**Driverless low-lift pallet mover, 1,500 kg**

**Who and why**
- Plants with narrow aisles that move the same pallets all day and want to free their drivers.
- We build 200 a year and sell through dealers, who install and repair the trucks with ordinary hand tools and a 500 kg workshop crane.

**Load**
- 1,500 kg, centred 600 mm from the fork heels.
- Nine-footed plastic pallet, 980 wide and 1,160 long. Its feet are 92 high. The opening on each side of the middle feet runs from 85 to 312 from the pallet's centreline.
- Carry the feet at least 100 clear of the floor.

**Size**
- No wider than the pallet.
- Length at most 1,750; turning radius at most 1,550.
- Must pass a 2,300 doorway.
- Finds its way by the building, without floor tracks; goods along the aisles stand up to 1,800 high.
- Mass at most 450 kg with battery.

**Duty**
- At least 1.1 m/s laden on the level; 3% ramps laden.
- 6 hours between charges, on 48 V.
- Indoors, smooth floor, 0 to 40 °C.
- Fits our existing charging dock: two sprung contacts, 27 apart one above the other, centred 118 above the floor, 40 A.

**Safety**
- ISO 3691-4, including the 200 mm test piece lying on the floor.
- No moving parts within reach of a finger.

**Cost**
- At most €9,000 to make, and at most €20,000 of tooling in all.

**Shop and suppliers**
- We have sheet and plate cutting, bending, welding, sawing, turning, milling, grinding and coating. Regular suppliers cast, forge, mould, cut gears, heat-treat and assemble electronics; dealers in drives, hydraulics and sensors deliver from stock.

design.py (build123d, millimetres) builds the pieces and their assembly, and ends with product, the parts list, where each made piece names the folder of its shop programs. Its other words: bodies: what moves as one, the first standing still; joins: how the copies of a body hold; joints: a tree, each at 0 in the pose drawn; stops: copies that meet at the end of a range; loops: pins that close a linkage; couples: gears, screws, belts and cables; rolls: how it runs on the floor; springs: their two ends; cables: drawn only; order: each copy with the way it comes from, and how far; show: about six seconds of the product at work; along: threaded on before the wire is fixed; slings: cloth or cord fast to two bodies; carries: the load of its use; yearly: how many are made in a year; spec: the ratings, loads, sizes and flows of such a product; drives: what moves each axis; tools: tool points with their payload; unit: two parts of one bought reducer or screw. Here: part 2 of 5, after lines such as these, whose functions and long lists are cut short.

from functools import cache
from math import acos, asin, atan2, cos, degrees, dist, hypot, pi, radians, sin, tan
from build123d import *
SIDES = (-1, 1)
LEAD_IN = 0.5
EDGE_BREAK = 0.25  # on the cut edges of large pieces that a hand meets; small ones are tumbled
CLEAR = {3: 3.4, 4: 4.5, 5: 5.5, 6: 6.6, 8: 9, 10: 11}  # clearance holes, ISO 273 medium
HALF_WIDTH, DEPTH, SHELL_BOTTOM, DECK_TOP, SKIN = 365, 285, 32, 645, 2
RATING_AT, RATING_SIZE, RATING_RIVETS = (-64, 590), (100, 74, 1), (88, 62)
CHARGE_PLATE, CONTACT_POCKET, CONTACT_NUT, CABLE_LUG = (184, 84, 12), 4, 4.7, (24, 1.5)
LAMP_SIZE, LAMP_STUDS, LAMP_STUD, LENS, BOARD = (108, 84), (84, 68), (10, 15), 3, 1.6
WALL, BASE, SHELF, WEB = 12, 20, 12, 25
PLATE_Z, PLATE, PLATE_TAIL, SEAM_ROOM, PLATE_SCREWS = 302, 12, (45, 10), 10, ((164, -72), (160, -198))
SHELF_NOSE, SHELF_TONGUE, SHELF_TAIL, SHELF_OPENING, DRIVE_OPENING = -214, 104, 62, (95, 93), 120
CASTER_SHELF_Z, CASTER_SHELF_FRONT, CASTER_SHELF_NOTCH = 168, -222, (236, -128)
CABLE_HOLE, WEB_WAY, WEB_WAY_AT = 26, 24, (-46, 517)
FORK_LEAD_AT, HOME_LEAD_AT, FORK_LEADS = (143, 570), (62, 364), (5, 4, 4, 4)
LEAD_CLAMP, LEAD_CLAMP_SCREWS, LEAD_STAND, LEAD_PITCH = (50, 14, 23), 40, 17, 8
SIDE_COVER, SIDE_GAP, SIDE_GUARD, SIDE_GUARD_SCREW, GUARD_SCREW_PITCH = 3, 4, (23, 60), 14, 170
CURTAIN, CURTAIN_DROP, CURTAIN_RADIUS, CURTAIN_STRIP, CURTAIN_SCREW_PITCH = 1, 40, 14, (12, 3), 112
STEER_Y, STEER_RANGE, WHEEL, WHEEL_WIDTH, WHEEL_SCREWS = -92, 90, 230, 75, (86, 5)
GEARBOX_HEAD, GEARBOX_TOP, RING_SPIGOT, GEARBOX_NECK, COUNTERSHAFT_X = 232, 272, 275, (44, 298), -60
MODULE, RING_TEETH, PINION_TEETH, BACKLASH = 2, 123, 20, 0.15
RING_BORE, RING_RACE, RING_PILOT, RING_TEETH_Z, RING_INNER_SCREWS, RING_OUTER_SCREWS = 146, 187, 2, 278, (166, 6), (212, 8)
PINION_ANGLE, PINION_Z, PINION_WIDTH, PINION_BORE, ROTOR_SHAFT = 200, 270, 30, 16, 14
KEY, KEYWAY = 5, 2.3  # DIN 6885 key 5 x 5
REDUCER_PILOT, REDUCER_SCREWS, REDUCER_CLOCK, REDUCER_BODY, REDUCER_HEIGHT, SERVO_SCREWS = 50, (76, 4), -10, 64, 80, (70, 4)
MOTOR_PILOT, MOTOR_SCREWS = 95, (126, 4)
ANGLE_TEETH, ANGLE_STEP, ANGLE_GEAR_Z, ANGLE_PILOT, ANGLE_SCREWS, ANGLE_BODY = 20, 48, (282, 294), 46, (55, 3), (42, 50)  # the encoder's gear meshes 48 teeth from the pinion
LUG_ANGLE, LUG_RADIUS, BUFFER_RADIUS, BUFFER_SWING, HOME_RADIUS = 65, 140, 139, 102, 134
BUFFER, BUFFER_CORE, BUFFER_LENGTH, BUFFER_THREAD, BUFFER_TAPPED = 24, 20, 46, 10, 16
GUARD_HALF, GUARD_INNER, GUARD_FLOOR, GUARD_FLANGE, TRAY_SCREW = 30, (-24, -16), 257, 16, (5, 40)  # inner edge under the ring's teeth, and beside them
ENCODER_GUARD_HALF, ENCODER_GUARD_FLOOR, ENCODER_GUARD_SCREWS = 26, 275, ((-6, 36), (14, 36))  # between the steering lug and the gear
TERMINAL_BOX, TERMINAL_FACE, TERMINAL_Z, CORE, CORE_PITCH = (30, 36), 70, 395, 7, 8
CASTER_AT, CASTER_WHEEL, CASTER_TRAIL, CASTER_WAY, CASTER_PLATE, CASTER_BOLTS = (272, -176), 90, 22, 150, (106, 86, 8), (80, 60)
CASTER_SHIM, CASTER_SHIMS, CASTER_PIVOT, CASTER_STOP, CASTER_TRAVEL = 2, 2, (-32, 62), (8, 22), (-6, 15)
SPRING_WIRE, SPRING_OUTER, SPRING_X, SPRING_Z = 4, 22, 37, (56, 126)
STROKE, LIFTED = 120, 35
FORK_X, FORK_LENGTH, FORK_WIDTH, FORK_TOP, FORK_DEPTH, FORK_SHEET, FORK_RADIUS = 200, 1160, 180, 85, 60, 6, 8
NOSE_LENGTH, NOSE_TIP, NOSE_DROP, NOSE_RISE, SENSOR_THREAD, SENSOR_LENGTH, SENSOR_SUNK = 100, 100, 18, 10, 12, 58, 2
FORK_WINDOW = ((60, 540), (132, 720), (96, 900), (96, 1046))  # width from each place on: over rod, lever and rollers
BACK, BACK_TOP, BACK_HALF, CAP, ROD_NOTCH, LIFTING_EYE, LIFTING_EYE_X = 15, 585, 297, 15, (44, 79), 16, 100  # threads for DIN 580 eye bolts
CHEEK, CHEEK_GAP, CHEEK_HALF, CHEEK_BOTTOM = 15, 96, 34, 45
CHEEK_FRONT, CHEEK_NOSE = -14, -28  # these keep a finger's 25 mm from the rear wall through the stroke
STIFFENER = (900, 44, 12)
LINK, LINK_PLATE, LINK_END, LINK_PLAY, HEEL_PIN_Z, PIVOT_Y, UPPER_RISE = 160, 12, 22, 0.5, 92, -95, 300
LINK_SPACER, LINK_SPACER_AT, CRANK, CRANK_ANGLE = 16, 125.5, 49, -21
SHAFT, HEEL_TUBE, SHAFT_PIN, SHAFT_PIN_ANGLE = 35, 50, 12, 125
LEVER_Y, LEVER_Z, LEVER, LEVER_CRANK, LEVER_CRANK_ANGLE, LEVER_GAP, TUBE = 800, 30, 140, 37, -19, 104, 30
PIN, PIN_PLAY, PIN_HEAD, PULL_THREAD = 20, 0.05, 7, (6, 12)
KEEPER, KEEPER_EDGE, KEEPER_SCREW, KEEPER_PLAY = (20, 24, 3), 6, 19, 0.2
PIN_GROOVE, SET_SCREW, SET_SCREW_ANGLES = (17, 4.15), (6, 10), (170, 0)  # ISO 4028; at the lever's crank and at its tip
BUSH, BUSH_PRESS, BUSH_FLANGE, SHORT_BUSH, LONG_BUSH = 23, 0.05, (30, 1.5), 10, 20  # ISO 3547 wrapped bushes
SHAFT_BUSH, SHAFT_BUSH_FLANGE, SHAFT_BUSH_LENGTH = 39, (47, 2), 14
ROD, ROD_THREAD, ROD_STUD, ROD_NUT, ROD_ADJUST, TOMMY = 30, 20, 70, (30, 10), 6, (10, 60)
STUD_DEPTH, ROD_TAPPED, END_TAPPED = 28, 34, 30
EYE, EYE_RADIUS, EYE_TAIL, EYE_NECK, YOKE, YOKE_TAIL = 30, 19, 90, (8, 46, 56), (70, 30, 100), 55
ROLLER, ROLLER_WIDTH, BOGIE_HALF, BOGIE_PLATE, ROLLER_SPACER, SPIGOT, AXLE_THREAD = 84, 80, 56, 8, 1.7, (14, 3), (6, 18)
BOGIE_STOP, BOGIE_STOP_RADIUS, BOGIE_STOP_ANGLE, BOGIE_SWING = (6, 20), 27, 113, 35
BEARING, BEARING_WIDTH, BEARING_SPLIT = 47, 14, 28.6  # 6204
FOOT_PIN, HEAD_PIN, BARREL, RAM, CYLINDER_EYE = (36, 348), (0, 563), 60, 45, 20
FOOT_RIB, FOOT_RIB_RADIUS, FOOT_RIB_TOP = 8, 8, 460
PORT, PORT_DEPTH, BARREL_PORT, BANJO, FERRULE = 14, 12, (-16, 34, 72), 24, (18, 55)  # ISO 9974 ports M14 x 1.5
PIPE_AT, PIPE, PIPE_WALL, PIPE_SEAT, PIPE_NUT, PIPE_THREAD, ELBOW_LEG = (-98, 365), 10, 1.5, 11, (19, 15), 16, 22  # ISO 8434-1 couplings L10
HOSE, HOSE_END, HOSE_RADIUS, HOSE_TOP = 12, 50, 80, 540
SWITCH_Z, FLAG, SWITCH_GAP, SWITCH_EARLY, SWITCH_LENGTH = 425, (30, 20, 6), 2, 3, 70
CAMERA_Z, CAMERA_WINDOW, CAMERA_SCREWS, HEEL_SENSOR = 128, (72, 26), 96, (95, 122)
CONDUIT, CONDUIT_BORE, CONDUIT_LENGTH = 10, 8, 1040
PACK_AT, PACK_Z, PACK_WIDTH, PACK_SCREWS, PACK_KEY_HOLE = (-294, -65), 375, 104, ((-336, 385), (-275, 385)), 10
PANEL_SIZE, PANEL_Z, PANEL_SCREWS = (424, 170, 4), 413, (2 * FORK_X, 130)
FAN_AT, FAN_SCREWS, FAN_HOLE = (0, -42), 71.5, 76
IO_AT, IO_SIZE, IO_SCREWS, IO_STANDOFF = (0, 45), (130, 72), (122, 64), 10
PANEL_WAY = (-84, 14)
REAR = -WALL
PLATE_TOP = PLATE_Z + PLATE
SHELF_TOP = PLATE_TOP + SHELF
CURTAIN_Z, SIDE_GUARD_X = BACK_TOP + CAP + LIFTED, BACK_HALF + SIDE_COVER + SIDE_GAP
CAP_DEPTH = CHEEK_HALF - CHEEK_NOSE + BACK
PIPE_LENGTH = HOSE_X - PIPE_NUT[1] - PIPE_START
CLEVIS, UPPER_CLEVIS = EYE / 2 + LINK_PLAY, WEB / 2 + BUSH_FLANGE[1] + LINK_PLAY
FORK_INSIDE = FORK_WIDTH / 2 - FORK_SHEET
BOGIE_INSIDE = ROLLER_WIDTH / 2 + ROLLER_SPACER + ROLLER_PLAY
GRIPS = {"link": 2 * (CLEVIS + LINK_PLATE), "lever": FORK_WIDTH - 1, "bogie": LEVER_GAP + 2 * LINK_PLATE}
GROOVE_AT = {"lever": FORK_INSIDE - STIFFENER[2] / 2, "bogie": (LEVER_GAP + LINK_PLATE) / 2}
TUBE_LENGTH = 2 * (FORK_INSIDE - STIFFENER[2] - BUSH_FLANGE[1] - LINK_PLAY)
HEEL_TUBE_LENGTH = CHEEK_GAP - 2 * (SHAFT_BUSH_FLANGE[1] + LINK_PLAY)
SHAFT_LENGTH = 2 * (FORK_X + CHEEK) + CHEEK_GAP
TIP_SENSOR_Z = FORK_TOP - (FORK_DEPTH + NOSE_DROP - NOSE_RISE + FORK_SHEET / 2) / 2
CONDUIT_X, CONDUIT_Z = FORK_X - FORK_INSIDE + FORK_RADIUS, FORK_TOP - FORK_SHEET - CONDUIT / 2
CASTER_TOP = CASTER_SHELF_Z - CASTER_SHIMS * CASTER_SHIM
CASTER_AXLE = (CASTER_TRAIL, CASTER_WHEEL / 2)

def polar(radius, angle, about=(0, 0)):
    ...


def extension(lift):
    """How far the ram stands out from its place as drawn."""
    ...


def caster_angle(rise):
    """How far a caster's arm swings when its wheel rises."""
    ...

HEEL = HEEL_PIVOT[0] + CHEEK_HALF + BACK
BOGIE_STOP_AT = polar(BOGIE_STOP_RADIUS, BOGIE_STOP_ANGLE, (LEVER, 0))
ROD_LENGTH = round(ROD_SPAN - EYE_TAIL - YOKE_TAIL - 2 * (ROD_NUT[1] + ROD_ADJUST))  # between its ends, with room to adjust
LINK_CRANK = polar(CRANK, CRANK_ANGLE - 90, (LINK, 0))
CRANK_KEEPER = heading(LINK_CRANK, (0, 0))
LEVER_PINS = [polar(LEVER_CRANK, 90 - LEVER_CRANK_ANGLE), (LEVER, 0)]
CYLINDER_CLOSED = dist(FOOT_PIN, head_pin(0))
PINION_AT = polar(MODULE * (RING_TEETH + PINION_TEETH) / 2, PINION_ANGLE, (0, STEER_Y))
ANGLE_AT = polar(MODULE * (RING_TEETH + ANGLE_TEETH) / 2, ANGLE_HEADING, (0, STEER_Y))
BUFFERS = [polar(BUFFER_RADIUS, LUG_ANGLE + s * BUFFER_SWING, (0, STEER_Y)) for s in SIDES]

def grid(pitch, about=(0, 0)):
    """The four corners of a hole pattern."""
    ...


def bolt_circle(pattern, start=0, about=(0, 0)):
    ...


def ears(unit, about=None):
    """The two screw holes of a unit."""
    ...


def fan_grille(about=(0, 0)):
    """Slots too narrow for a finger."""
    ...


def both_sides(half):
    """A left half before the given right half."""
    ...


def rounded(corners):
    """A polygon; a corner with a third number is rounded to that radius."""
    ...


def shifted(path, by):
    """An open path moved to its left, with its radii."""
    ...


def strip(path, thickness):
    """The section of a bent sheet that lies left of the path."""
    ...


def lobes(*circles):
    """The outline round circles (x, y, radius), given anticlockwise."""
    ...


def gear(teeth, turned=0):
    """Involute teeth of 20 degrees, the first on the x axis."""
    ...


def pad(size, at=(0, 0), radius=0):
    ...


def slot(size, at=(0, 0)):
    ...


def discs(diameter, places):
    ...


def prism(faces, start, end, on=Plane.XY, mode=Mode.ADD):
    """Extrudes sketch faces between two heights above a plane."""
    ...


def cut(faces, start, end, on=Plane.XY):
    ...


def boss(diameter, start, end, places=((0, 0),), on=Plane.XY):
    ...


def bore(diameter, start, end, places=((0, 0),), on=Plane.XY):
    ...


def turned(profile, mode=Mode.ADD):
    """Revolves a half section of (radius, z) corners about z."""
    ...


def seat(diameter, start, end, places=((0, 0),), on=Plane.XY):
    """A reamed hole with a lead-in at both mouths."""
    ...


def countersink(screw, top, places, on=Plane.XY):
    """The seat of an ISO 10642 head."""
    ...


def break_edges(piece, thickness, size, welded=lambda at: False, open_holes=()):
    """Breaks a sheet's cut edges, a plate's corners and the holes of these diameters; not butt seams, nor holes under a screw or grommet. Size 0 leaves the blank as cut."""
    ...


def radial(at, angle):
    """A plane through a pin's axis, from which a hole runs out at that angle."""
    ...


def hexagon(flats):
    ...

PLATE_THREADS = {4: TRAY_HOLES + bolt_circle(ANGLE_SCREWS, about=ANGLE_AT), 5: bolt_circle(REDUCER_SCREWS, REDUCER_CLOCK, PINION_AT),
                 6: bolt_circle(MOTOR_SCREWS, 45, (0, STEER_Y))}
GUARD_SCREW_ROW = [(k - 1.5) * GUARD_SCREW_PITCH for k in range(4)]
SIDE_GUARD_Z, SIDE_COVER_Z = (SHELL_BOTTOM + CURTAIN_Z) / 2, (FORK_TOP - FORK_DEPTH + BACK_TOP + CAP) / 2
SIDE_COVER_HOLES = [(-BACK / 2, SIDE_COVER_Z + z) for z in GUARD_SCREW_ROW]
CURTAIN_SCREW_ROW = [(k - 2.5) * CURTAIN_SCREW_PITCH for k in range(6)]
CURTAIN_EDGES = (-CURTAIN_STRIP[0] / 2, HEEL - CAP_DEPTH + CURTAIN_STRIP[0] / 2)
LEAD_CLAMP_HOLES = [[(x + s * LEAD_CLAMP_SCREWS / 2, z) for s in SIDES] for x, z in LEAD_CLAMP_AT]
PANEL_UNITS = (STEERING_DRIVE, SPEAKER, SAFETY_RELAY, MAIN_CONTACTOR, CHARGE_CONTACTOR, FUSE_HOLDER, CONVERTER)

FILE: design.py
@cache
def make_drive_plate():
    """Never welded. Its seats for slewing ring, reducer, motor and angle encoder are cut in one set-up, which sets the backlash of all three meshes."""
    half, back, axis = FORK_X - WEB / 2 - SEAM_ROOM, REAR - SEAM_ROOM, (0, STEER_Y)
    with BuildPart() as plate:
        prism(rounded(both_sides([(half, SHELF_NOSE, 12), (half, back, 12), (SHELF_TONGUE, back, 12), (*PLATE_TAIL, 30)])), 0, PLATE)
        bore(RING_RACE, 0, RING_PILOT, [axis])
        for pilot, at in ((MOTOR_PILOT, axis), (REDUCER_PILOT, PINION_AT), (ANGLE_PILOT, ANGLE_AT)):
            bore(pilot, 0, PLATE, [at])
        bore(CLEAR[8], 0, PLATE, bolt_circle(RING_INNER_SCREWS, about=axis))
        bore(CLEAR[10], 0, PLATE, both_sides(PLATE_SCREWS) + BUFFERS)
        for size, places in PLATE_THREADS.items():
            bore(size, 0, PLATE, places)
    return plate.part


@cache
def make_caster_shelf():
    inner, outer = FORK_X + WEB / 2, HALF_WIDTH - SKIN - 6
    with BuildPart() as shelf:
        prism(rounded([(inner, CASTER_SHELF_FRONT, 6), (outer - 20, CASTER_SHELF_FRONT, 20), (outer, CASTER_AT[1], 40), (outer, REAR), (CASTER_SHELF_NOTCH[0], REAR),
                       (*CASTER_SHELF_NOTCH, 6), (inner, CASTER_SHELF_NOTCH[1])]), -SHELF / 2, SHELF / 2)
        bore(8, -SHELF / 2, SHELF / 2, grid(CASTER_BOLTS, CASTER_AT))
    return shelf.part


@cache
def make_foot_lug():
    """Its rib runs up the rear wall behind the barrel and is welded all round, so that the seam ends where the wall hardly bends."""
    y, z = FOOT_PIN
    with BuildPart() as lug:
        prism(rounded([(0, SHELF_TOP), (y + 20, SHELF_TOP), (y + 20, z + 19, 19), (FOOT_RIB, z + 19, FOOT_RIB_RADIUS),
                       (FOOT_RIB, FOOT_RIB_TOP, 2), (0, FOOT_RIB_TOP)]), -LINK_PLATE / 2, LINK_PLATE / 2)
        seat(PIN, -LINK_PLATE / 2, LINK_PLATE / 2, [FOOT_PIN])
        bore(6, -LINK_PLATE / 2, LINK_PLATE / 2, [(y - KEEPER_SCREW, z)])
    return lug.part


@cache
def make_side_guard(edge_break=EDGE_BREAK):
    """Angle on the rear wall; the fork frame's side cover rises inside it and always laps it by 23 or more."""
    (foot, reach), half = SIDE_GUARD, (CURTAIN_Z - SHELL_BOTTOM) / 2
    with BuildPart() as guard:
        prism(strip([(0, reach), (0, 0, 2 * SKIN), (foot, 0)], SKIN), -half, half)
        fillet(guard.edges().filter_by(Axis.X).group_by(Axis.Y)[-1], 6)
        bore(CLEAR[5], -SKIN, 0, [(SIDE_GUARD_SCREW, z) for z in GUARD_SCREW_ROW], Plane.XZ)
        break_edges(guard, SKIN, edge_break)
    return guard.part


@cache
def make_curtain():
    """Coated fabric that shuts the gap from above: it rolls in a loop between rear wall and cap plate, and is 7 longer than it needs with the forks up."""
    gap, lap, bend, half = HEEL - CAP_DEPTH, CURTAIN_STRIP[0], 2 * CURTAIN, BACK_HALF + SIDE_COVER
    loop = [(bend, 0, bend), (bend, -CURTAIN_DROP, CURTAIN_RADIUS), (gap - bend, -CURTAIN_DROP, CURTAIN_RADIUS), (gap - bend, 0, bend)]
    with BuildPart() as curtain:
        prism(strip([(-lap, 0), *loop, (gap + lap, 0)], CURTAIN), -half, half, Plane.YZ)
        bore(CLEAR[4], 0, CURTAIN, [(x, y) for x in CURTAIN_SCREW_ROW for y in CURTAIN_EDGES])
    return curtain.part


@cache
def make_curtain_strip(edge_break=EDGE_BREAK):
    width, thickness = CURTAIN_STRIP
    with BuildPart() as bar:
        prism(pad((2 * (BACK_HALF + SIDE_COVER), width), radius=2), 0, thickness)
        bore(CLEAR[4], 0, thickness, [(x, 0) for x in CURTAIN_SCREW_ROW])
        break_edges(bar, thickness, edge_break)
    return bar.part


@cache
def make_pinion_guard():
    """Tray screwed under the drive plate, open toward the ring gear. It reaches in under the ring's teeth, so it goes on after the drive unit."""
    bend, brim, (under, clear) = 2 * SKIN, PLATE_Z - SKIN, GUARD_INNER
    with BuildPart() as guard:
        prism(strip(both_sides([(GUARD_HALF, GUARD_FLOOR, bend), (GUARD_HALF, brim, SKIN), (GUARD_HALF + GUARD_FLANGE, brim)]), SKIN), under, GUARD_HALF - bend, Plane.YZ)
        prism(strip([(under, GUARD_FLOOR), (GUARD_HALF, GUARD_FLOOR, bend), (GUARD_HALF, brim)], SKIN), bend - GUARD_HALF, GUARD_HALF - bend, Plane.XZ)
        cut(pad((2 * (clear - under), 4 * GUARD_HALF), (under, 0)), RING_TEETH_Z - 3, PLATE_Z)  # room for the ring's teeth
        bore(CLEAR[4], brim, PLATE_Z, [(TRAY_SCREW[0], s * TRAY_SCREW[1]) for s in SIDES])
    return guard.part


@cache
def make_encoder_guard():
    """Shallow tray round the encoder's gear; its only flange lies away from the steering buffer."""
    half, floor, inner = ENCODER_GUARD_HALF, ENCODER_GUARD_FLOOR, GUARD_INNER[1]
    bend, brim = 2 * SKIN, PLATE_Z - SKIN
    with BuildPart() as guard:
        prism(strip([(-half, brim), (-half, floor, bend), (half, floor, bend), (half, brim, SKIN), (half + GUARD_FLANGE, brim)], SKIN), inner, half - bend, Plane.YZ)
        prism(strip([(inner, floor), (half, floor, bend), (half, brim)], SKIN), bend - half, half - bend, Plane.XZ)
        bore(CLEAR[4], brim, PLATE_Z, ENCODER_GUARD_SCREWS)
    return guard.part


@cache
def make_electrical_plate():
    thickness = PANEL_SIZE[2]
    with BuildPart() as plate:
        prism(pad(PANEL_SIZE[:2], radius=4), 0, thickness)
        bore(CLEAR[6], 0, thickness, grid(PANEL_SCREWS))
        cut(fan_grille(FAN_AT), 0, thickness)
        bore(CABLE_HOLE, 0, thickness, [PANEL_WAY])
        bore(4, 0, thickness, [*grid((FAN_SCREWS, FAN_SCREWS), FAN_AT), *(at for unit in PANEL_UNITS for at in ears(unit))])
        bore(4.2, 0, thickness, grid(IO_SCREWS, IO_AT))  # clinch standoffs M3
    return plate.part


def keyed(shaft):
    """The bore and keyway of a hub."""
    top = shaft / 2 + KEYWAY
    return [*discs(shaft, [(0, 0)]), pad((top, KEY), (top / 2, 0))]


def shaft_key(shaft):
    return pad((4, KEY - 0.04), (shaft / 2, 0))


@cache
def make_steering_pinion():
    with BuildPart() as pinion:
        prism(gear(PINION_TEETH), 0, PINION_WIDTH)
        cut(keyed(PINION_BORE), 0, PINION_WIDTH)
    return pinion.part


@cache
def make_pinion_washer():
    with BuildPart() as washer:
        boss(24, -3, 0)
        bore(CLEAR[5], -3, 0)
    return washer.part


@cache
def make_caster_shim():
    """One comes out for each 2 mm that the drive tyre has worn."""
    with BuildPart() as shim:
        prism(pad(CASTER_PLATE[:2], radius=10), 0, CASTER_SHIM)
        bore(CLEAR[8], 0, CASTER_SHIM, grid(CASTER_BOLTS))
    return shim.part


# Fork frame: y counts from the heel, z as with the forks down

@cache
def make_back_plate(edge_break=EDGE_BREAK):
    bottom = FORK_TOP - FORK_DEPTH
    with BuildPart() as plate:
        prism(rounded(both_sides([(BACK_HALF, bottom, 6), (BACK_HALF, BACK_TOP)])), 0, BACK)
        cut([pad((ROD_NOTCH[0], 2 * (ROD_NOTCH[1] - bottom)), (s * FORK_X, bottom), 8) for s in SIDES], 0, BACK)
        cut(slot(CAMERA_WINDOW, (0, CAMERA_Z)), 0, BACK)
        bore(4, BACK - 10, BACK, [(s * CAMERA_SCREWS / 2, CAMERA_Z) for s in SIDES] + LEAD_CLAMP_HOLES[1])
        bore(SENSOR_THREAD, 0, BACK, [HEEL_SENSOR])
        bore(CONDUIT_BORE, 0, BACK, both_sides([(CONDUIT_X, CONDUIT_Z)]))
        bore(PACK_KEY_HOLE, 0, BACK, PACK_SCREWS[1:])  # way for a key to the power pack's screw, forks down; too small for a finger
        for s in SIDES:
            bore(5, *sorted((s * BACK_HALF, s * (BACK_HALF - 11))), [(z, -y) for y, z in SIDE_COVER_HOLES], Plane.YZ)
        break_edges(plate, BACK, edge_break, open_holes=(CONDUIT_BORE, PACK_KEY_HOLE))
    return plate.part


@cache
def make_cheek():
    """Upright on each side of a fork's links; carries the cross shaft, with notches to pass the pins of the upper link and of the ram."""
    with BuildPart() as cheek:
        prism(rounded([(CHEEK_NOSE, HEEL_PIN_Z - 30, 28), (CHEEK_HALF, CHEEK_BOTTOM), (CHEEK_HALF, BACK_TOP), (CHEEK_FRONT, BACK_TOP),
                       (CHEEK_FRONT, HEEL_PIN_Z + 45, 20), (CHEEK_NOSE, HEEL_PIN_Z + 20, 20)]), -CHEEK / 2, CHEEK / 2)
        bore(SHAFT_BUSH, -CHEEK / 2, CHEEK / 2, [(0, HEEL_PIN_Z)])
        cut([slot((60, 30), (-15, z)) for z in (HEEL_PIN_Z + UPPER_RISE, HEAD_PIN[1])], -CHEEK / 2, CHEEK / 2)
    return cheek.part


@cache
def make_cap_plate(edge_break=EDGE_BREAK):
    """Lies over the empty truck's centre of mass, and takes two eye bolts to hoist it by."""
    with BuildPart() as cap:
        prism(rounded(both_sides([(BACK_HALF, -CAP_DEPTH, 2), (BACK_HALF, 0)])), 0, CAP)
        bore(LIFTING_EYE, 0, CAP, both_sides([(LIFTING_EYE_X, -CAP_DEPTH / 2)]))
        bore(4, 0, CAP, [(x, CURTAIN_EDGES[1] - HEEL) for x in CURTAIN_SCREW_ROW])
        break_edges(cap, CAP, edge_break, open_holes=(LIFTING_EYE,))
    return cap.part


@cache
def make_side_cover(edge_break=EDGE_BREAK):
    """Shuts the fork frame's side, drawn in y and z; it comes off to reach the link pins."""
    with BuildPart() as cover:
        prism(pad((CAP_DEPTH, BACK_TOP + CAP - FORK_TOP + FORK_DEPTH), (-CAP_DEPTH / 2, SIDE_COVER_Z), 4), -SIDE_COVER / 2, SIDE_COVER / 2)
        bore(CLEAR[5], -SIDE_COVER / 2, SIDE_COVER / 2, SIDE_COVER_HOLES)
        break_edges(cover, SIDE_COVER, edge_break)
    return cover.part


@cache
def make_upper_lug():
    flank = radians(25)
    apex = LINK_END / sin(flank)
    half = (apex + CHEEK_HALF) * tan(flank)
    with BuildPart() as lug:
        prism(rounded([(CHEEK_HALF, -half), (CHEEK_HALF, half), (-apex, 0, LINK_END)]), -WEB / 2, WEB / 2)
        seat(BUSH, -WEB / 2, WEB / 2)
    return lug.part


@cache
def make_head_lug():
    back, top = CHEEK_HALF - HEAD_PIN[0], BACK_TOP - HEAD_PIN[1]
    with BuildPart() as lug:
        prism(rounded([(back, -21), (back, top), (CHEEK_FRONT, top), (CHEEK_NOSE, 14, 6), (CHEEK_NOSE, -21, 10)]), -LINK_PLATE / 2, LINK_PLATE / 2)
        seat(PIN, -LINK_PLATE / 2, LINK_PLATE / 2)
        bore(6, -LINK_PLATE / 2, LINK_PLATE / 2, [(-KEEPER_SCREW, 0)])
    return lug.part


@cache
def make_switch_flag():
    with BuildPart() as flag:
        prism(pad(FLAG[:2]), 0, FLAG[2])
    return flag.part


def lever_lobe():
    """The lower edge of a fork's wall where it deepens round the lever's pin."""
    return [(LEVER_Y - 70, FORK_TOP - FORK_DEPTH), (LEVER_Y, LEVER_Z - 20, 60), (LEVER_Y + 70, FORK_TOP - FORK_DEPTH)]


@cache
def make_fork(edge_break=EDGE_BREAK):
    """Channel, open below, with a window over rod, lever and rollers, and deeper walls at the lever's pin."""
    half, bottom, length, bend = FORK_WIDTH / 2, FORK_TOP - FORK_DEPTH, FORK_LENGTH - NOSE_LENGTH, FORK_RADIUS + FORK_SHEET
    window = [(width / 2, y, 6) for (width, start), (_, end) in zip(FORK_WINDOW, FORK_WINDOW[1:]) for y in (start, end)]
    with BuildPart() as fork:
        prism(strip([(half, bottom), (half, FORK_TOP, bend), (-half, FORK_TOP, bend), (-half, bottom)], FORK_SHEET), -length, 0, Plane.XZ)
        prism(rounded(lever_lobe()), FORK_INSIDE, half, Plane.YZ)
        prism(rounded(lever_lobe()), -half, -FORK_INSIDE, Plane.YZ)
        cut(rounded(both_sides(window)), FORK_TOP - FORK_SHEET, FORK_TOP)
        seat(PIN, -half, half, [(LEVER_Y, LEVER_Z)], Plane.YZ)
        break_edges(fork, FORK_SHEET, edge_break)
    return fork.part


@cache
def make_fork_stiffener(edge_break=EDGE_BREAK):
    """Flat inside each wall; it shares the lever's pin, and takes its set screw from below."""
    length, height, thickness = STIFFENER
    bottom = FORK_TOP - FORK_DEPTH
    with BuildPart() as bar:
        prism(rounded([(0, bottom), *lever_lobe(), (length, bottom + height / 2), (length, bottom + height), (0, bottom + height)]), -thickness / 2, thickness / 2)
        seat(PIN, -thickness / 2, thickness / 2, [(LEVER_Y, LEVER_Z)])
        bore(SET_SCREW[0], 0, PIN, on=radial((LEVER_Y, LEVER_Z), -90))
        break_edges(bar, thickness, edge_break)
    return bar.part


@cache
def make_conduit():
    """Keeps the tip sensor's lead off the rod, the lever and the rollers."""
    with BuildPart() as tube:
        boss(CONDUIT, 0, CONDUIT_LENGTH)
        bore(CONDUIT_BORE, 0, CONDUIT_LENGTH)
    return tube.part


def nose_path():
    """The nose's outside; its ends stand square against the channel's walls."""
    return both_sides([(NOSE_TIP / 2, NOSE_LENGTH, FORK_RADIUS + FORK_SHEET), (FORK_WIDTH / 2, FORK_SHEET * (FORK_WIDTH - NOSE_TIP) / 2 / hypot(NOSE_LENGTH, (FORK_WIDTH - NOSE_TIP) / 2) + 0.1)])[::-1]


NOSE_TOP = Plane((0, 0, FORK_TOP), x_dir=(1, 0, 0), z_dir=(0, NOSE_DROP, NOSE_LENGTH))
NOSE_SOLE = Plane((0, 0, FORK_TOP - FORK_DEPTH), x_dir=(1, 0, 0), z_dir=(0, -NOSE_RISE, NOSE_LENGTH))


@cache
def nose_form(sunk):
    """The room inside the nose, which tapers from above and from below to lead under a pallet's deck and over its boards."""
    with BuildPart() as form:
        prism(rounded(shifted(nose_path(), FORK_SHEET)), 0, FORK_TOP)
        split(bisect_by=NOSE_TOP.offset(-sunk), keep=Keep.BOTTOM)
        split(bisect_by=NOSE_SOLE)
    return form.part


@cache
def make_fork_nose():
    """Its wall ends half a sheet under the cap's face, which leaves a corner for the weld."""
    sides = [face for face in nose_form(FORK_SHEET / 2).faces() if abs(face.normal_at().Z) < 1e-3 and face.normal_at().Y > 0]
    with BuildPart() as nose:
        thicken(sides, amount=FORK_SHEET)
        bore(SENSOR_THREAD, -NOSE_LENGTH, FORK_SHEET - NOSE_LENGTH, [(0, TIP_SENSOR_Z)], Plane.XZ)
    return nose.part


@cache
def make_nose_cap():
    """Let into the nose; its outer face lies on z = 0."""
    top = NOSE_TOP.to_local_coords(nose_form(FORK_SHEET / 2).faces().filter_by(lambda face: face.normal_at().dot(NOSE_TOP.z_dir) > 0.999)[0])
    heel = FORK_SHEET * NOSE_DROP / NOSE_LENGTH
    with BuildPart() as cap:
        prism(Pos(Z=FORK_SHEET / 2) * top, -FORK_SHEET, 0)
        cut(pad((FORK_WIDTH, 2 * heel)), -FORK_SHEET, 0)
    return cap.part


# Links, rods, levers and bogies

@cache
def make_link_plate():
    """Three-pin lower link: chassis pivot at the origin, heel tube, rod pin."""
    with BuildPart() as plate:
        prism(lobes((0, 0, 24), (*LINK_CRANK, 21), (LINK, 0, CHEEK_HALF - 2)), -LINK_PLATE / 2, LINK_PLATE / 2)
        seat(PIN, -LINK_PLATE / 2, LINK_PLATE / 2, [(0, 0), LINK_CRANK])
        bore(HEEL_TUBE + 0.4, -LINK_PLATE / 2, LINK_PLATE / 2, [(LINK, 0)])
        bore(6, -LINK_PLATE / 2, LINK_PLATE / 2, [(KEEPER_SCREW, 0), polar(KEEPER_SCREW, CRANK_KEEPER, LINK_CRANK)])
    return plate.part


@cache
def make_heel_tube():
    """Hub of a lower link, pinned to the cross shaft."""
    half = HEEL_TUBE_LENGTH / 2
    with BuildPart() as tube:
        boss(HEEL_TUBE, -half, half)
        bore(SHAFT, -half, half)
        bore(SHAFT_PIN, -HEEL_TUBE, HEEL_TUBE, on=Plane.YZ)
    return tube.part


def shaft_profile():
    radius, half = (SHAFT - PIN_PLAY) / 2, SHAFT_LENGTH / 2
    return [(radius - 0.4, -half), (radius, 1.5 - half), (radius, half - 1.5), (radius - 0.4, half)]


@cache
def make_cross_shaft():
    """Makes one rocker of both lower links, so that both forks rise alike under a load that lies to one side."""
    with BuildPart() as shaft:
        turned([(0, -SHAFT_LENGTH / 2), *shaft_profile(), (0, SHAFT_LENGTH / 2)])
        bore(SHAFT_PIN, -SHAFT, SHAFT, [(0, s * FORK_X) for s in SIDES], Plane.YZ)
    return shaft.part


@cache
def make_upper_link():
    with BuildPart() as link:
        prism(lobes((0, 0, LINK_END), (LINK, 0, LINK_END)), -LINK_PLATE / 2, LINK_PLATE / 2)
        seat(PIN, -LINK_PLATE / 2, LINK_PLATE / 2, [(0, 0), (LINK, 0)])
        bore(6, -LINK_PLATE / 2, LINK_PLATE / 2, [(KEEPER_SCREW, 0), (LINK - KEEPER_SCREW, 0)])
    return link.part


@cache
def make_link_spacer():
    """Welded between the two plates of an upper link."""
    with BuildPart() as spacer:
        boss(LINK_SPACER, -UPPER_CLEVIS, UPPER_CLEVIS)
    return spacer.part

@cache
def make_pivot_tube():
    """Holds the lever's two arms, each right over a bush, so that it takes neither bending nor torque."""
    with BuildPart() as tube:
        boss(TUBE, -TUBE_LENGTH / 2, TUBE_LENGTH / 2)
        seat(BUSH, -TUBE_LENGTH / 2, TUBE_LENGTH / 2)
    return tube.part


@cache
def make_lever_arm():
    """Bell crank round the pivot tube at the origin: the rod pushes on its short leg and the bogie hangs in its long one."""
    with BuildPart() as arm:
        prism(lobes((0, 0, 20), (*LEVER_PINS[1], 19), (*BOGIE_STOP_AT, 9), (*LEVER_PINS[0], 17)), -LINK_PLATE / 2, LINK_PLATE / 2)
        bore(TUBE + 0.4, -LINK_PLATE / 2, LINK_PLATE / 2)
        seat(PIN, -LINK_PLATE / 2, LINK_PLATE / 2, LEVER_PINS)
        seat(BOGIE_STOP[0], -LINK_PLATE / 2, LINK_PLATE / 2, [BOGIE_STOP_AT])
        for at, angle in zip(LEVER_PINS, SET_SCREW_ANGLES):
            bore(SET_SCREW[0], 0, PIN, on=radial(at, angle))
    return arm.part


def rod_end(side):
    """The broken edge at one end of a push rod."""
    return [(ROD / 2, side * (ROD_LENGTH / 2 - EDGE_BREAK)), (ROD / 2 - EDGE_BREAK, side * ROD_LENGTH / 2)]


@cache
def make_push_rod():
    """Turnbuckle: left-hand thread at the heel, right-hand at the lever. A bar in its cross hole turns it through the fork's window."""
    half = ROD_LENGTH / 2
    with BuildPart() as rod:
        turned([(0, -half), *rod_end(-1)[::-1], *rod_end(1), (0, half)])
        bore(ROD_THREAD, half - ROD_TAPPED, half)
        bore(ROD_THREAD, -half, ROD_TAPPED - half)
        bore(TOMMY[0], -ROD, ROD, [(0, half - TOMMY[1])], Plane.XZ)
    return rod.part


@cache
def eye_outline():
    """Its neck is relieved to pass under the heel tube."""
    top, start, end = EYE_NECK
    with BuildSketch() as outline:
        Circle(EYE_RADIUS)
        add(rounded([(0, -EYE / 2), (EYE_TAIL, -EYE / 2), (EYE_TAIL, EYE / 2), (end, EYE / 2, 6), (start, top, 10), (0, top)]))
        fillet(outline.vertices().filter_by_position(Axis.X, 1, EYE_RADIUS), 8)
    return outline.face()


@cache
def make_rod_eye():
    with BuildPart() as eye:
        prism(eye_outline(), -EYE / 2, EYE / 2)
        seat(BUSH, -EYE / 2, EYE / 2)
        bore(ROD_THREAD, EYE_TAIL - END_TAPPED, EYE_TAIL, on=Plane.YZ)
    return eye.part


@cache
def make_rod_yoke():
    """Flat bar that spreads the rod's force to both arms of the lever."""
    length, height, width = YOKE
    with BuildPart() as yoke:
        prism(pad((length, height), (YOKE_TAIL - length / 2, 0)), -width / 2, width / 2)
        seat(BUSH, -width / 2, width / 2)
        bore(ROD_THREAD, YOKE_TAIL - END_TAPPED, YOKE_TAIL, on=Plane.YZ)
    return yoke.part


BOGIE_AXLES = [(s * BOGIE_HALF, 0) for s in SIDES]


@cache
def make_bogie_plate():
    """Its outer face lies on z = 0; the lever's stop pin swings in the notch, and each axle's spigot stands in a pocket."""
    flank = polar(BOGIE_STOP[0] / 2, -BOGIE_SWING)
    with BuildPart() as plate:
        prism(lobes((-BOGIE_HALF, 0, 18), (0, -2, 21), (BOGIE_HALF, 0, 18), (28, 18, 10), (-28, 18, 10)), -BOGIE_PLATE, 0)
        cut(rounded(both_sides([polar(r, 90 - BOGIE_SWING, flank) for r in (15, 40)])) - discs(46, [(0, 0)])[0], -BOGIE_PLATE, 0)
        bore(BUSH, -BOGIE_PLATE, 0)
        bore(SPIGOT[0], -BOGIE_PLATE, SPIGOT[1] + 0.5 - BOGIE_PLATE, BOGIE_AXLES)
        bore(CLEAR[AXLE_THREAD[0]], -BOGIE_PLATE, 0, BOGIE_AXLES)
        countersink(AXLE_THREAD[0], 0, BOGIE_AXLES)
    return plate.part


def axle_profile():
    """Half section of one end of a roller axle, from the shoulder at z = 0."""
    journal, spigot = PIN / 2 - 0.005, (SPIGOT[0] - 0.05) / 2
    return [(journal, -0.5), (journal - 0.5, 0), (spigot, 0), (spigot, SPIGOT[1] - 0.5), (spigot - 0.5, SPIGOT[1])]


@cache
def make_roller_axle():
    end = [(r, BOGIE_INSIDE + z) for r, z in axle_profile()]
    length, (size, depth) = end[-1][1], AXLE_THREAD
    with BuildPart() as axle:
        turned([(0, -length), *((r, -z) for r, z in reversed(end)), *end, (0, length)])
        bore(size, length - depth, length)
        bore(size, -length, depth - length)
    return axle.part


@cache
def make_roller_spacer():
    with BuildPart() as spacer:
        boss(27, 0, ROLLER_SPACER)
        bore(PIN + 0.3, 0, ROLLER_SPACER)
    return spacer.part


def pin_profile(kind):
    """The outside of a slip-fit pin, lead-in first; z = 0 is the middle of its grip."""
    radius, half, proud = (PIN - PIN_PLAY) / 2, GRIPS[kind] / 2, kind == "link"
    return [(radius - 1, -half - proud), (radius, 1 - half - proud), (radius, half + proud * PIN_HEAD)]


def plain_pin(kind):
    profile = pin_profile(kind)
    turned([(0, profile[0][1]), *profile, (0, profile[-1][1])])


@cache
def make_link_pin():
    """A keeper in its slot holds it against sliding and turning; a screw in its end draws it out."""
    face, (size, depth) = GRIPS["link"] / 2, PULL_THREAD
    with BuildPart() as pin:
        plain_pin("link")
        cut(pad((PIN, PIN), (KEEPER_EDGE + PIN / 2, 0)), face - KEEPER_PLAY / 2, face + KEEPER[2] + KEEPER_PLAY / 2)
        bore(size, face + PIN_HEAD - depth, face + PIN_HEAD)
    return pin.part


@cache
def make_keeper():
    """The pin's axis lies at the origin."""
    with BuildPart() as keeper:
        prism(pad(KEEPER[:2], (KEEPER_EDGE + KEEPER_PLAY / 2 + KEEPER[0] / 2, 0), 2), 0, KEEPER[2])
        bore(CLEAR[6], 0, KEEPER[2], [(KEEPER_SCREW, 0)])
    return keeper.part


def grooved_pin(kind):
    """Flush at both ends; a set screw's dog stands in its groove."""
    (root, width), at = PIN_GROOVE, GROOVE_AT[kind]
    with BuildPart() as pin:
        plain_pin(kind)
        turned([(root / 2, at - width / 2), (PIN, at - width / 2), (PIN, at + width / 2), (root / 2, at + width / 2)], Mode.SUBTRACT)
    return pin.part


@cache
def make_lever_pin():
    return grooved_pin("lever")


@cache
def make_bogie_pin():
    """Also joins the rod's yoke to the lever."""
    return grooved_pin("bogie")


# Standard parts

@cache
def make_cap_screw(d, length):
    """ISO 4762."""
    head, key = {3: (5.5, 2.5), 4: (7, 3), 5: (8.5, 4), 6: (10, 5), 8: (13, 6), 10: (16, 8)}[d]
    with BuildPart() as screw:
        turned([(0, -length), (d / 2, -length), (d / 2, 0), (head / 2, 0), (head / 2, 0.9 * d), (0.45 * head, d), (0, d)])
        cut(hexagon(key), 0.45 * d, d)
    return screw.part


@cache
def make_button_screw(d, length):
    """ISO 7380."""
    head, key = {3: (5.7, 2), 4: (7.6, 2.5), 5: (9.5, 3), 6: (10.5, 4)}[d]
    with BuildPart() as screw:
        turned([(0, -length), (d / 2, -length), (d / 2, 0), (head / 2, 0), (head / 2, 0.1 * d), (0.38 * head, 0.38 * d), (0.27 * head, 0.55 * d), (0, 0.55 * d)])
        cut(hexagon(key), 0.15 * d, 0.55 * d)
    return screw.part


@cache
def make_countersunk_screw(d, length):
    """ISO 10642."""
    with BuildPart() as screw:
        turned([(0, -length), (d / 2, -length), (d / 2, -0.62 * d), (1.12 * d, 0), (0, 0)])
        cut(hexagon({5: 3, 6: 4}[d]), -0.4 * d, 0)
    return screw.part


@cache
def make_nut(d, flats, height):
    with BuildPart() as nut:
        prism(hexagon(flats), 0, height)
        bore(d, 0, height)
    return nut.part


@cache
def make_ring(outside, inside, height):
    """Bearing rings, spacers, standoffs and round panel nuts."""
    with BuildPart() as ring:
        boss(outside, 0, height)
        bore(inside, 0, height)
    return ring.part


@cache
def make_set_screw(d, length):
    """ISO 4026."""
    with BuildPart() as screw:
        turned([(0, -length), (d / 2 - 0.6, -length), (d / 2, 0.6 - length), (d / 2, 0), (0, 0)])
        cut(hexagon(d / 2), -0.4 * d, 0)
    return screw.part


@cache
def make_dog_screw(d, length):
    """ISO 4028, short dog; its tip lies on z = 0."""
    with BuildPart() as screw:
        turned([(0, 0), (d / 3, 0), (d / 3, 1.75), (d / 2, 2.75), (d / 2, length), (0, length)])
        cut(hexagon(d / 2), length - 0.4 * d, length)
    return screw.part


@cache
def make_spring_pin(d, length, free=0):
    """ISO 8752, drawn a little tight in its hole beyond the length that stands free."""
    tight = d / 2 + 0.04
    start = [(d / 2, 1), (d / 2, free - 0.5), (tight, free + 0.5)] if free else [(tight, 1)]
    with BuildPart() as pin:
        turned([(0.3 * d, 0), (d / 2 - 0.3, 0), *start, (tight, length - 1), (d / 2 - 0.3, length), (0.3 * d, length)])
    return pin.part


@cache
def make_bush(inside, outside, length, flange=None):
    """ISO 3547, pressed in to z = 0, lead-in first."""
    bore_radius, radius, top = inside / 2, (outside + BUSH_PRESS) / 2, flange[1] if flange else 0
    collar = [(flange[0] / 2, 0), (flange[0] / 2, top)] if flange else []
    with BuildPart() as bush:
        turned([(bore_radius + 0.3, -length), (radius - 0.3, -length), (radius, 0.8 - length), (radius, 0), *collar, (bore_radius + 0.3, top), (bore_radius, top - 0.3), (bore_radius, 0.3 - length)])
    return bush.part


@cache
def make_grommet(hole, wall):
    """Nylon snap bush: four barbed fingers catch behind the wall; its flange stands on z = 0."""
    inside, neck, barb, back = hole / 2 - 1, hole / 2 - 0.1, hole / 2 + 0.3, -wall - 0.1
    with BuildPart() as grommet:
        turned([(inside, back - 2), (neck - 0.2, back - 2), (barb, back - 0.3), (barb, back), (neck, back), (neck, 0), (hole / 2 + 1.5, 0), (hole / 2 + 1.5, 1.2), (inside, 1.2)])
        for size in ((hole + 2, 1.5), (1.5, hole + 2)):
            cut(pad(size), back - 2, 0)
    return grommet.part


@cache
def make_cable_lug():
    length, thickness = CABLE_LUG
    with BuildPart() as lug:
        prism(slot((22, 11), (5.5, 0)), 0, thickness)
        boss(9, 10, length, [(0, 4.5)], Plane.YZ)
        bore(5.3, 0, thickness)
    return lug.part


@cache
def make_lead_clamp():
    """Grips four leads that run along y."""
    with BuildPart() as clamp:
        prism(pad(LEAD_CLAMP[:2], radius=2), 0, LEAD_CLAMP[2])
        cut([discs(d, [((k - 1.5) * LEAD_PITCH, LEAD_STAND)])[0] for k, d in enumerate(FORK_LEADS)], -LEAD_CLAMP[1], LEAD_CLAMP[1], Plane.XZ)
        bore(CLEAR[4], 0, LEAD_CLAMP[2], [(s * LEAD_CLAMP_SCREWS / 2, 0) for s in SIDES])
    return clamp.part


@cache
def make_rivet():
    grip = SKIN + RATING_SIZE[2]
    with BuildPart() as rivet:
        turned([(0, -grip - 1.8), (1.7, -grip - 1.3), (2.6, -grip), (1.5, -grip), (1.5, 0), (2.6, 0), (1.7, 1.3), (0, 1.8)])
    return rivet.part


@cache
def make_weld_stud():
    with BuildPart() as stud:
        boss(LAMP_STUD[0], 0, LAMP_STUD[1])
        bore(3, 2, LAMP_STUD[1])
    return stud.part


# Drive unit, about the steering axis

AXLE = Plane.YZ.shift_origin((0, 0, WHEEL / 2))
RIM, HUB_FACE, HUB_WEB = 190, -8, 12
MOTOR_FLANGE, MOTOR_TOP, BRAKE_TOP, ENCODER_TOP, ROTOR_STACK = 9, 489, 529, 555, (349, 464)
INPUT_END, INPUT_SHOULDER, ROTOR_END = 247, 300, 279
RING_TOP, RING_SEAT = PLATE_Z - 4, PLATE_Z + RING_PILOT


@cache
def make_gearbox_case():
    """It steers round the motor's pinion, which enters through the lip seal in its neck."""
    counter = [(COUNTERSHAFT_X, 0)]
    with BuildPart() as case:
        boss(GEARBOX_HEAD, 240, GEARBOX_TOP)
        boss(RING_RACE - 0.1, GEARBOX_TOP, RING_SPIGOT)
        boss(GEARBOX_NECK[0], RING_SPIGOT, GEARBOX_NECK[1])
        prism(Rot(Z=LUG_ANGLE) * pad((40, 20), (LUG_RADIUS - 20, 0), 3), 256, GEARBOX_TOP)
        prism(lobes((0, 0, 78), (0, 110, 44)) & pad((160, 260)), -88, -42, AXLE)
        boss(110, -42, -24, on=AXLE)
        bore(100, 245, 263, counter)
        bore(28, 244, RING_SPIGOT)
        bore(25.7, RING_SPIGOT, GEARBOX_NECK[1])
        bore(20.1, 166, 245, counter)
        bore(146, -83, -69, on=AXLE)
        bore(45.1, -69, -24, on=AXLE)
        bore(8, GEARBOX_TOP - 18, GEARBOX_TOP, bolt_circle(RING_OUTER_SCREWS, 22.5))
    return case.part


@cache
def make_gearbox_pinion():
    """Keyed to the motor's shaft and drawn against its shoulder by an end screw."""
    with BuildPart() as pinion:
        boss(25.6, INPUT_END, INPUT_SHOULDER)
        cut(keyed(ROTOR_SHAFT), ROTOR_END - 1, INPUT_SHOULDER)
        bore(CLEAR[5], INPUT_END, INPUT_SHOULDER)
        countersink(5, -INPUT_END, [(0, 0)], -Plane.XY)
    return pinion.part


@cache
def make_gearbox_countershaft():
    with BuildPart() as shaft:
        turned([(0, 168), (8, 168), (10, 186), (10, 245.2), (16, 245.2), (16, 248), (47, 248), (47, 261), (16, 261), (16, 262.8), (0, 262.8)])
    return shaft.part


@cache
def make_gearbox_output():
    """Crown wheel, shaft and wheel flange, along z."""
    with BuildPart() as shaft:
        turned([(0, -82.8), (30, -82.8), (30, -81), (70, -81), (70, -71), (30, -71), (30, -69.2), (22.5, -69.2), (22.5, -23.5), (55, -23.5), (55, HUB_FACE), (29.97, HUB_FACE), (29.97, 0), (0, 0)])
        bore(10, -23.5, HUB_FACE, bolt_circle(WHEEL_SCREWS))
    return shaft.part


@cache
def make_drive_hub():
    half = WHEEL_WIDTH / 2
    with BuildPart() as hub:
        turned([(30, HUB_FACE), (RIM / 2 - 12, HUB_FACE, 6), (RIM / 2 - 10, -half), (RIM / 2, -half), (RIM / 2, half), (RIM / 2 - 10, half), (RIM / 2 - 12, HUB_FACE + HUB_WEB, 6), (30, HUB_FACE + HUB_WEB)])
        bore(CLEAR[10], HUB_FACE, HUB_FACE + HUB_WEB, bolt_circle(WHEEL_SCREWS))
    return hub.part


@cache
def make_tyre(outside, inside, width):
    edge = outside / 30
    with BuildPart() as tyre:
        turned([(inside / 2, -width / 2), (outside / 2, -width / 2, edge), (outside / 2, width / 2, edge), (inside / 2, width / 2)])
    return tyre.part


@cache
def make_slewing_outer_ring():
    screws, race = bolt_circle(RING_OUTER_SCREWS, 22.5), RING_RACE / 2
    with BuildPart() as ring:
        prism(gear(RING_TEETH, PINION_ANGLE), RING_TEETH_Z, RING_TOP)
        boss(GEARBOX_HEAD, GEARBOX_TOP, RING_TEETH_Z)
        turned([(0, GEARBOX_TOP), (race, GEARBOX_TOP), (race, 282.5), (race + 4, 286.5), (race, 290.5), (race, RING_TOP), (0, RING_TOP)], Mode.SUBTRACT)
        bore(CLEAR[8], GEARBOX_TOP, RING_TOP, screws)
        bore(14, RING_TOP - 9, RING_TOP, screws)
    return ring.part


@cache
def make_slewing_inner_ring():
    race, bottom = RING_RACE / 2 - 0.05, RING_SPIGOT + 1
    with BuildPart() as ring:
        turned([(RING_BORE / 2, bottom), (race, bottom), (race, 282.5), (race + 4, 286.5), (race, 290.5), (race, RING_SEAT - LEAD_IN), (race - LEAD_IN, RING_SEAT), (RING_BORE / 2, RING_SEAT)])
        bore(8, RING_SEAT - 18, RING_SEAT, bolt_circle(RING_INNER_SCREWS))
    return ring.part


@cache
def make_traction_stator():
    """Stands on the drive plate and does not steer, so none of its leads bends."""
    with BuildPart() as stator:
        boss(142, PLATE_TOP, PLATE_TOP + MOTOR_FLANGE)
        boss(110, PLATE_TOP + MOTOR_FLANGE, MOTOR_TOP)
        boss(MOTOR_PILOT - 0.04, PLATE_TOP - 3, PLATE_TOP)
        prism(pad(TERMINAL_BOX, (0, TERMINAL_Z), 4), 50, TERMINAL_FACE, Plane.YZ)
        bore(19.1, PLATE_TOP - 3, MOTOR_TOP)
        bore(63, ROTOR_STACK[0] - 0.2, ROTOR_STACK[1] + 0.2)
        bore(CLEAR[6], PLATE_TOP, PLATE_TOP + MOTOR_FLANGE, bolt_circle(MOTOR_SCREWS, 45))
    return stator.part


@cache
def make_traction_rotor():
    with BuildPart() as rotor:
        boss(19, INPUT_SHOULDER, BRAKE_TOP + 14)
        boss(ROTOR_SHAFT - 0.02, ROTOR_END, INPUT_SHOULDER)
        prism(shaft_key(ROTOR_SHAFT), ROTOR_END + 1, INPUT_SHOULDER - 2)
        bore(5, ROTOR_END, ROTOR_END + 16)
        boss(62, *ROTOR_STACK)
        boss(78, MOTOR_TOP + 4, MOTOR_TOP + 10)  # brake disc
    return rotor.part


@cache
def make_traction_brake():
    with BuildPart() as brake:
        turned([(40, MOTOR_TOP), (50, MOTOR_TOP), (50, BRAKE_TOP, 4), (10, BRAKE_TOP), (10, MOTOR_TOP + 10.3), (40, MOTOR_TOP + 10.3)])
        prism([Pos(s * 38) * hexagon(10) for s in SIDES], BRAKE_TOP, BRAKE_TOP + 6)  # release screws, for towing
    return brake.part


@cache
def make_traction_encoder():
    with BuildPart() as encoder:
        turned([(10, BRAKE_TOP), (29, BRAKE_TOP), (29, ENCODER_TOP, 3), (0, ENCODER_TOP), (0, BRAKE_TOP + 15), (10, BRAKE_TOP + 15)])
    return encoder.part


@cache
def make_steering_buffer():
    with BuildPart() as buffer:
        turned([(0, 0), (BUFFER / 2, 0), (BUFFER / 2, -BUFFER_LENGTH, 2), (0, -BUFFER_LENGTH)])
        bore(BUFFER_THREAD, -BUFFER_TAPPED, 0)
    return buffer.part


# Steering drive and angle encoder: z = 0 is the drive plate's top, and for the steering motor the reducer's top

SHAFT_END, HUB_SCREW = PINION_Z + 1 - PLATE_TOP, (11.5, 69)


@cache
def make_reducer_case():
    with BuildPart() as case:
        boss(REDUCER_PILOT - 0.04, -6, 0)
        boss(REDUCER_SCREWS[0] + 12, 0, 8)
        boss(REDUCER_BODY, 8, REDUCER_HEIGHT - 12)
        prism(pad((REDUCER_BODY, REDUCER_BODY), radius=5), REDUCER_HEIGHT - 12, REDUCER_HEIGHT)
        bore(25.1, -6, 16)
        bore(44, 16, 52)
        bore(24.1, 52, 60)
        bore(40, 60, REDUCER_HEIGHT)
        bore(8, 0, REDUCER_BODY / 2, [HUB_SCREW], Plane.XZ)  # way to the clamp screw
        bore(CLEAR[5], 0, 8, bolt_circle(REDUCER_SCREWS, REDUCER_CLOCK))
        bore(5, REDUCER_HEIGHT - 12, REDUCER_HEIGHT, bolt_circle(SERVO_SCREWS, 45))
    return case.part


@cache
def make_reducer_output():
    shoulder, radius = PINION_Z + PINION_WIDTH - PLATE_TOP, PINION_BORE / 2 - 0.01
    with BuildPart() as shaft:
        turned([(2.5, SHAFT_END), (radius, SHAFT_END), (radius, shoulder), (12.5, shoulder), (12.5, 16.2), (21, 16.2), (21, 40), (0, 40), (0, SHAFT_END + 15), (2.5, SHAFT_END + 15)])
        prism(shaft_key(PINION_BORE), SHAFT_END + 1, shoulder - 1)
    return shaft.part


@cache
def make_reducer_input():
    """Sun shaft with a slit hub for the motor's shaft."""
    top = REDUCER_HEIGHT - 3
    with BuildPart() as sun:
        turned([(0, 40.2), (16, 40.2), (16, 51.8), (12, 51.8), (12, 62), (18, 62), (18, top), (7, top), (7, 54), (0, 54)])
        cut(pad((20, 1.5), (10, 0)), 56, top)
        bore(4, -18, 0, [HUB_SCREW], Plane.XZ)
        bore(CLEAR[4], 0, 18, [HUB_SCREW], Plane.XZ)
        bore(7.6, 5, 18, [HUB_SCREW], Plane.XZ)
    return sun.part


@cache
def make_steering_stator():
    screws = bolt_circle(SERVO_SCREWS, 45)
    with BuildPart() as stator:
        prism(pad((60, 60), radius=5), 0, 96)
        bore(17, 7, 96, bolt_circle((SERVO_SCREWS[0] + 7, 4), 45))
        bore(CLEAR[5], 0, 7, screws)
        boss(39.95, -2, 0)
        bore(14.1, -2, 96)
        bore(33, 19.8, 80.2)
    return stator.part


@cache
def make_steering_rotor():
    with BuildPart() as rotor:
        boss(14, -24, 106)
        boss(32, 20, 80)
    return rotor.part


@cache
def make_steering_encoder():
    with BuildPart() as encoder:
        turned([(8, 96), (26, 96), (26, 120, 3), (0, 120), (0, 107), (8, 107)])
    return encoder.part


@cache
def make_angle_encoder():
    """Reads the slewing ring itself, so it also sees a slip between the steering motor and the wheel."""
    with BuildPart() as case:
        boss(ANGLE_PILOT - 0.04, -6, 0)
        boss(ANGLE_SCREWS[0] + 9, 0, 3)
        boss(ANGLE_BODY[0], 3, ANGLE_BODY[1])
        fillet(case.edges().group_by(Axis.Z)[-1], 3)
        bore(10.1, -6, 30)
        bore(20, 9.8, 14.2)
        bore(CLEAR[4], 0, 3, bolt_circle(ANGLE_SCREWS))
    return case.part


@cache
def make_angle_gear():
    """The encoder's shaft and its measuring gear, which comes pinned to it, as one"""
    low, high = (z - PLATE_TOP for z in ANGLE_GEAR_Z)
    with BuildPart() as shaft:
        prism(gear(ANGLE_TEETH), low, high)
        boss(10, high, 29)
        boss(19, 10, 14)
    return shaft.part


# Casters and load rollers

CASTER_HEAD, SPRING_PEG = CASTER_TOP - CASTER_PLATE[2], SPRING_OUTER - 2 * SPRING_WIRE - 1
CASTER_SPRINGS = [(s * SPRING_X, 0) for s in SIDES]


@cache
def make_caster_plate():
    race = CASTER_HEAD - 8
    with BuildPart() as plate:
        prism(pad(CASTER_PLATE[:2], radius=10), CASTER_HEAD, CASTER_TOP)
        turned([(0, race - 5), (26, race - 5), (26, race), (20, race), (20, CASTER_HEAD), (0, CASTER_HEAD)])  # king pin and race
        bore(CLEAR[8], CASTER_HEAD, CASTER_TOP, grid(CASTER_BOLTS))
    return plate.part


@cache
def caster_slot():
    """Ends the arm's swing both ways."""
    low, high = (90 + caster_angle(rise) for rise in CASTER_TRAVEL)
    with BuildSketch() as outline:
        SlotArc(Edge.make_three_point_arc(*(polar(CASTER_STOP[1], a, CASTER_PIVOT) for a in (low, (low + high) / 2, high))), CASTER_STOP[0] + 0.04)
    return outline.face()


@cache
def make_caster_fork():
    race, yoke, (y, z) = CASTER_HEAD - 8, SPRING_Z[1] + 8, CASTER_PIVOT
    leg = rounded([(y - 14, z - 12, 12), (y + 15, z - 12, 12), (y + 15, yoke), (y - 14, yoke)])
    with BuildPart() as fork:
        turned([(0, yoke), (37, yoke), (37, race + 2, 4), (33, CASTER_HEAD - 0.1), (20.05, CASTER_HEAD - 0.1), (20.05, race + 0.1), (26.1, race + 0.1), (26.1, race - 5.1), (0, race - 5.1)])
        prism(rounded(both_sides([(31, y - 14), (31, -13), (SPRING_X + 12, -13, 6), (SPRING_X + 12, 13, 6)])), SPRING_Z[1], yoke)
        boss(SPRING_PEG, SPRING_Z[1] - 5, SPRING_Z[1], CASTER_SPRINGS)
        for s in SIDES:
            prism(leg, *sorted((s * 25.2, s * 31)), Plane.YZ)
        boss(12, -33, 33, [CASTER_PIVOT], Plane.YZ)
        cut(caster_slot(), -31, 31, Plane.YZ)
    return fork.part


@cache
def make_caster_arm():
    """Trailing arm with the axle, a seat for a spring on each side, and the stop pin."""
    stop = polar(CASTER_STOP[1], 90, CASTER_PIVOT)
    with BuildPart() as arm:
        for s in SIDES:
            prism(lobes((*CASTER_PIVOT, 11), (*CASTER_AXLE, 12), (*stop, 8)), *sorted((s * 19, s * 25)), Plane.YZ)
            boss(CASTER_STOP[0], *sorted((s * 25, s * 31)), [stop], Plane.YZ)
        prism([pad((24, 24), at) for at in CASTER_SPRINGS], SPRING_Z[0] - 6, SPRING_Z[0])
        boss(SPRING_PEG, SPRING_Z[0], SPRING_Z[0] + 5, CASTER_SPRINGS)
        boss(12, -27, 27, [CASTER_AXLE], Plane.YZ)
        bore(12.1, -25, 25, [CASTER_PIVOT], Plane.YZ)
    return arm.part


@cache
def make_caster_spring():
    return make_ring(SPRING_OUTER, SPRING_OUTER - 2 * SPRING_WIRE, SPRING_Z[1] - SPRING_Z[0])


@cache
def make_caster_wheel():
    return make_tyre(CASTER_WHEEL, 12.1, 37)


@cache
def make_roller_core():
    half, shoulder, tight = ROLLER_WIDTH / 2, ROLLER_WIDTH / 2 - BEARING_WIDTH, (BEARING - 0.012) / 2
    with BuildPart() as core:
        turned([(20, -shoulder), (tight, -shoulder), (tight, 0.5 - half), (tight + 0.5, -half), (30, -half), (30, half), (tight + 0.5, half), (tight, half - 0.5), (tight, shoulder), (20, shoulder)])
    return core.part


# Hydraulics. The cylinder lies along y from its foot pin

UPRIGHT = Plane((0, 0, 0), x_dir=(1, 0, 0), z_dir=(0, 1, 0))
BARREL_END, COLLAR = 188, 12
PACK_BACK = REAR - PACK_AT[1]
PACK_HOLES = [(x - PACK_AT[0], z - PACK_Z) for x, z in PACK_SCREWS]
PACK_PORT = (PIPE_AT[0] - PACK_AT[1], PIPE_AT[1] - PACK_Z)
PIPE_BORE = PIPE - 2 * PIPE_WALL


@cache
def make_cylinder_barrel():
    with BuildPart() as barrel:
        boss(BARREL, CYLINDER_EYE + 2, BARREL_END, on=UPRIGHT)
        prism(lobes((0, 0, CYLINDER_EYE), (0, 6, CYLINDER_EYE)), -EYE / 2, EYE / 2)
        boss(22, 10, BARREL_PORT[2], [BARREL_PORT[:2]])  # holds the burst valve
        bore(PORT, BARREL_PORT[2] - PORT_DEPTH, BARREL_PORT[2], [BARREL_PORT[:2]])
        bore(RAM + 5, 32, 32 + COLLAR + extension(STROKE) - extension(0), on=UPRIGHT)
        bore(RAM + 0.1, 32, BARREL_END, on=UPRIGHT)
        bore(PIN, -EYE / 2, EYE / 2)
    return barrel.part


@cache
def make_cylinder_ram():
    with BuildPart() as ram:
        boss(RAM, 32, CYLINDER_CLOSED - CYLINDER_EYE - 4, on=UPRIGHT)
        boss(RAM + 4.9, 32, 32 + COLLAR, on=UPRIGHT)
        prism(lobes((0, CYLINDER_CLOSED - 8, CYLINDER_EYE - 2), (0, CYLINDER_CLOSED, CYLINDER_EYE)), -EYE / 2, EYE / 2)
        bore(PIN, -EYE / 2, EYE / 2, [(0, CYLINDER_CLOSED)])
    return ram.part


@cache
def make_pump_block():
    """Gear pump and valves in front; its screws lie against the rear wall, and its port faces the web."""
    with BuildPart() as block:
        prism(pad((PACK_WIDTH, 2 * PACK_BACK)), -28, 28)
        boss(36, PACK_BACK, PACK_BACK + 44, [(10, 0)], Plane.XZ)  # lowering solenoid
        boss(14, PACK_BACK + 44, PACK_BACK + 56, [(10, 0)], Plane.XZ)  # its knob lowers the forks by hand
        boss(20, PACK_BACK, PACK_BACK + 18, [(-30, 0)], Plane.XZ)  # relief valve
        boss(20, PACK_BACK, PACK_BACK + 36, [(41, 0)], Plane.XZ)  # pressure switch
        bore(10, -PACK_BACK, 18 - PACK_BACK, PACK_HOLES, Plane.XZ)
        bore(PORT, PACK_WIDTH / 2 - PORT_DEPTH, PACK_WIDTH / 2, [PACK_PORT], Plane.YZ)
    return block.part


@cache
def make_hose_banjo():
    """It lies on the barrel's port at z = 0; the ferrule points along the barrel."""
    with BuildPart() as banjo:
        boss(22, 0, BANJO)
        boss(FERRULE[0], 0, FERRULE[1], [(0, -BANJO / 2)], UPRIGHT)
        bore(PORT + 0.2, 0, BANJO)
    return banjo.part


@cache
def make_banjo_bolt():
    with BuildPart() as bolt:
        prism(hexagon(19), 0, 7)
        boss(PORT, 2 - PORT_DEPTH - BANJO, 0)
    return bolt.part


@cache
def make_hose_end():
    """Swivel nut and ferrule: the hose finds its own lie before the nut is drawn up."""
    with BuildPart() as end:
        prism(hexagon(PIPE_NUT[0]), 0, PIPE_NUT[1])
        boss(FERRULE[0], PIPE_NUT[1], HOSE_END)
        bore(PIPE_THREAD, 0, 10)
        bore(6, 0, HOSE_END)
    return end.part


@cache
def make_pipe():
    """Seamless tube to EN 10305-4, good for 370 bar."""
    with BuildPart() as pipe:
        boss(PIPE, 0, PIPE_LENGTH)
        bore(PIPE_BORE, 0, PIPE_LENGTH)
    return pipe.part
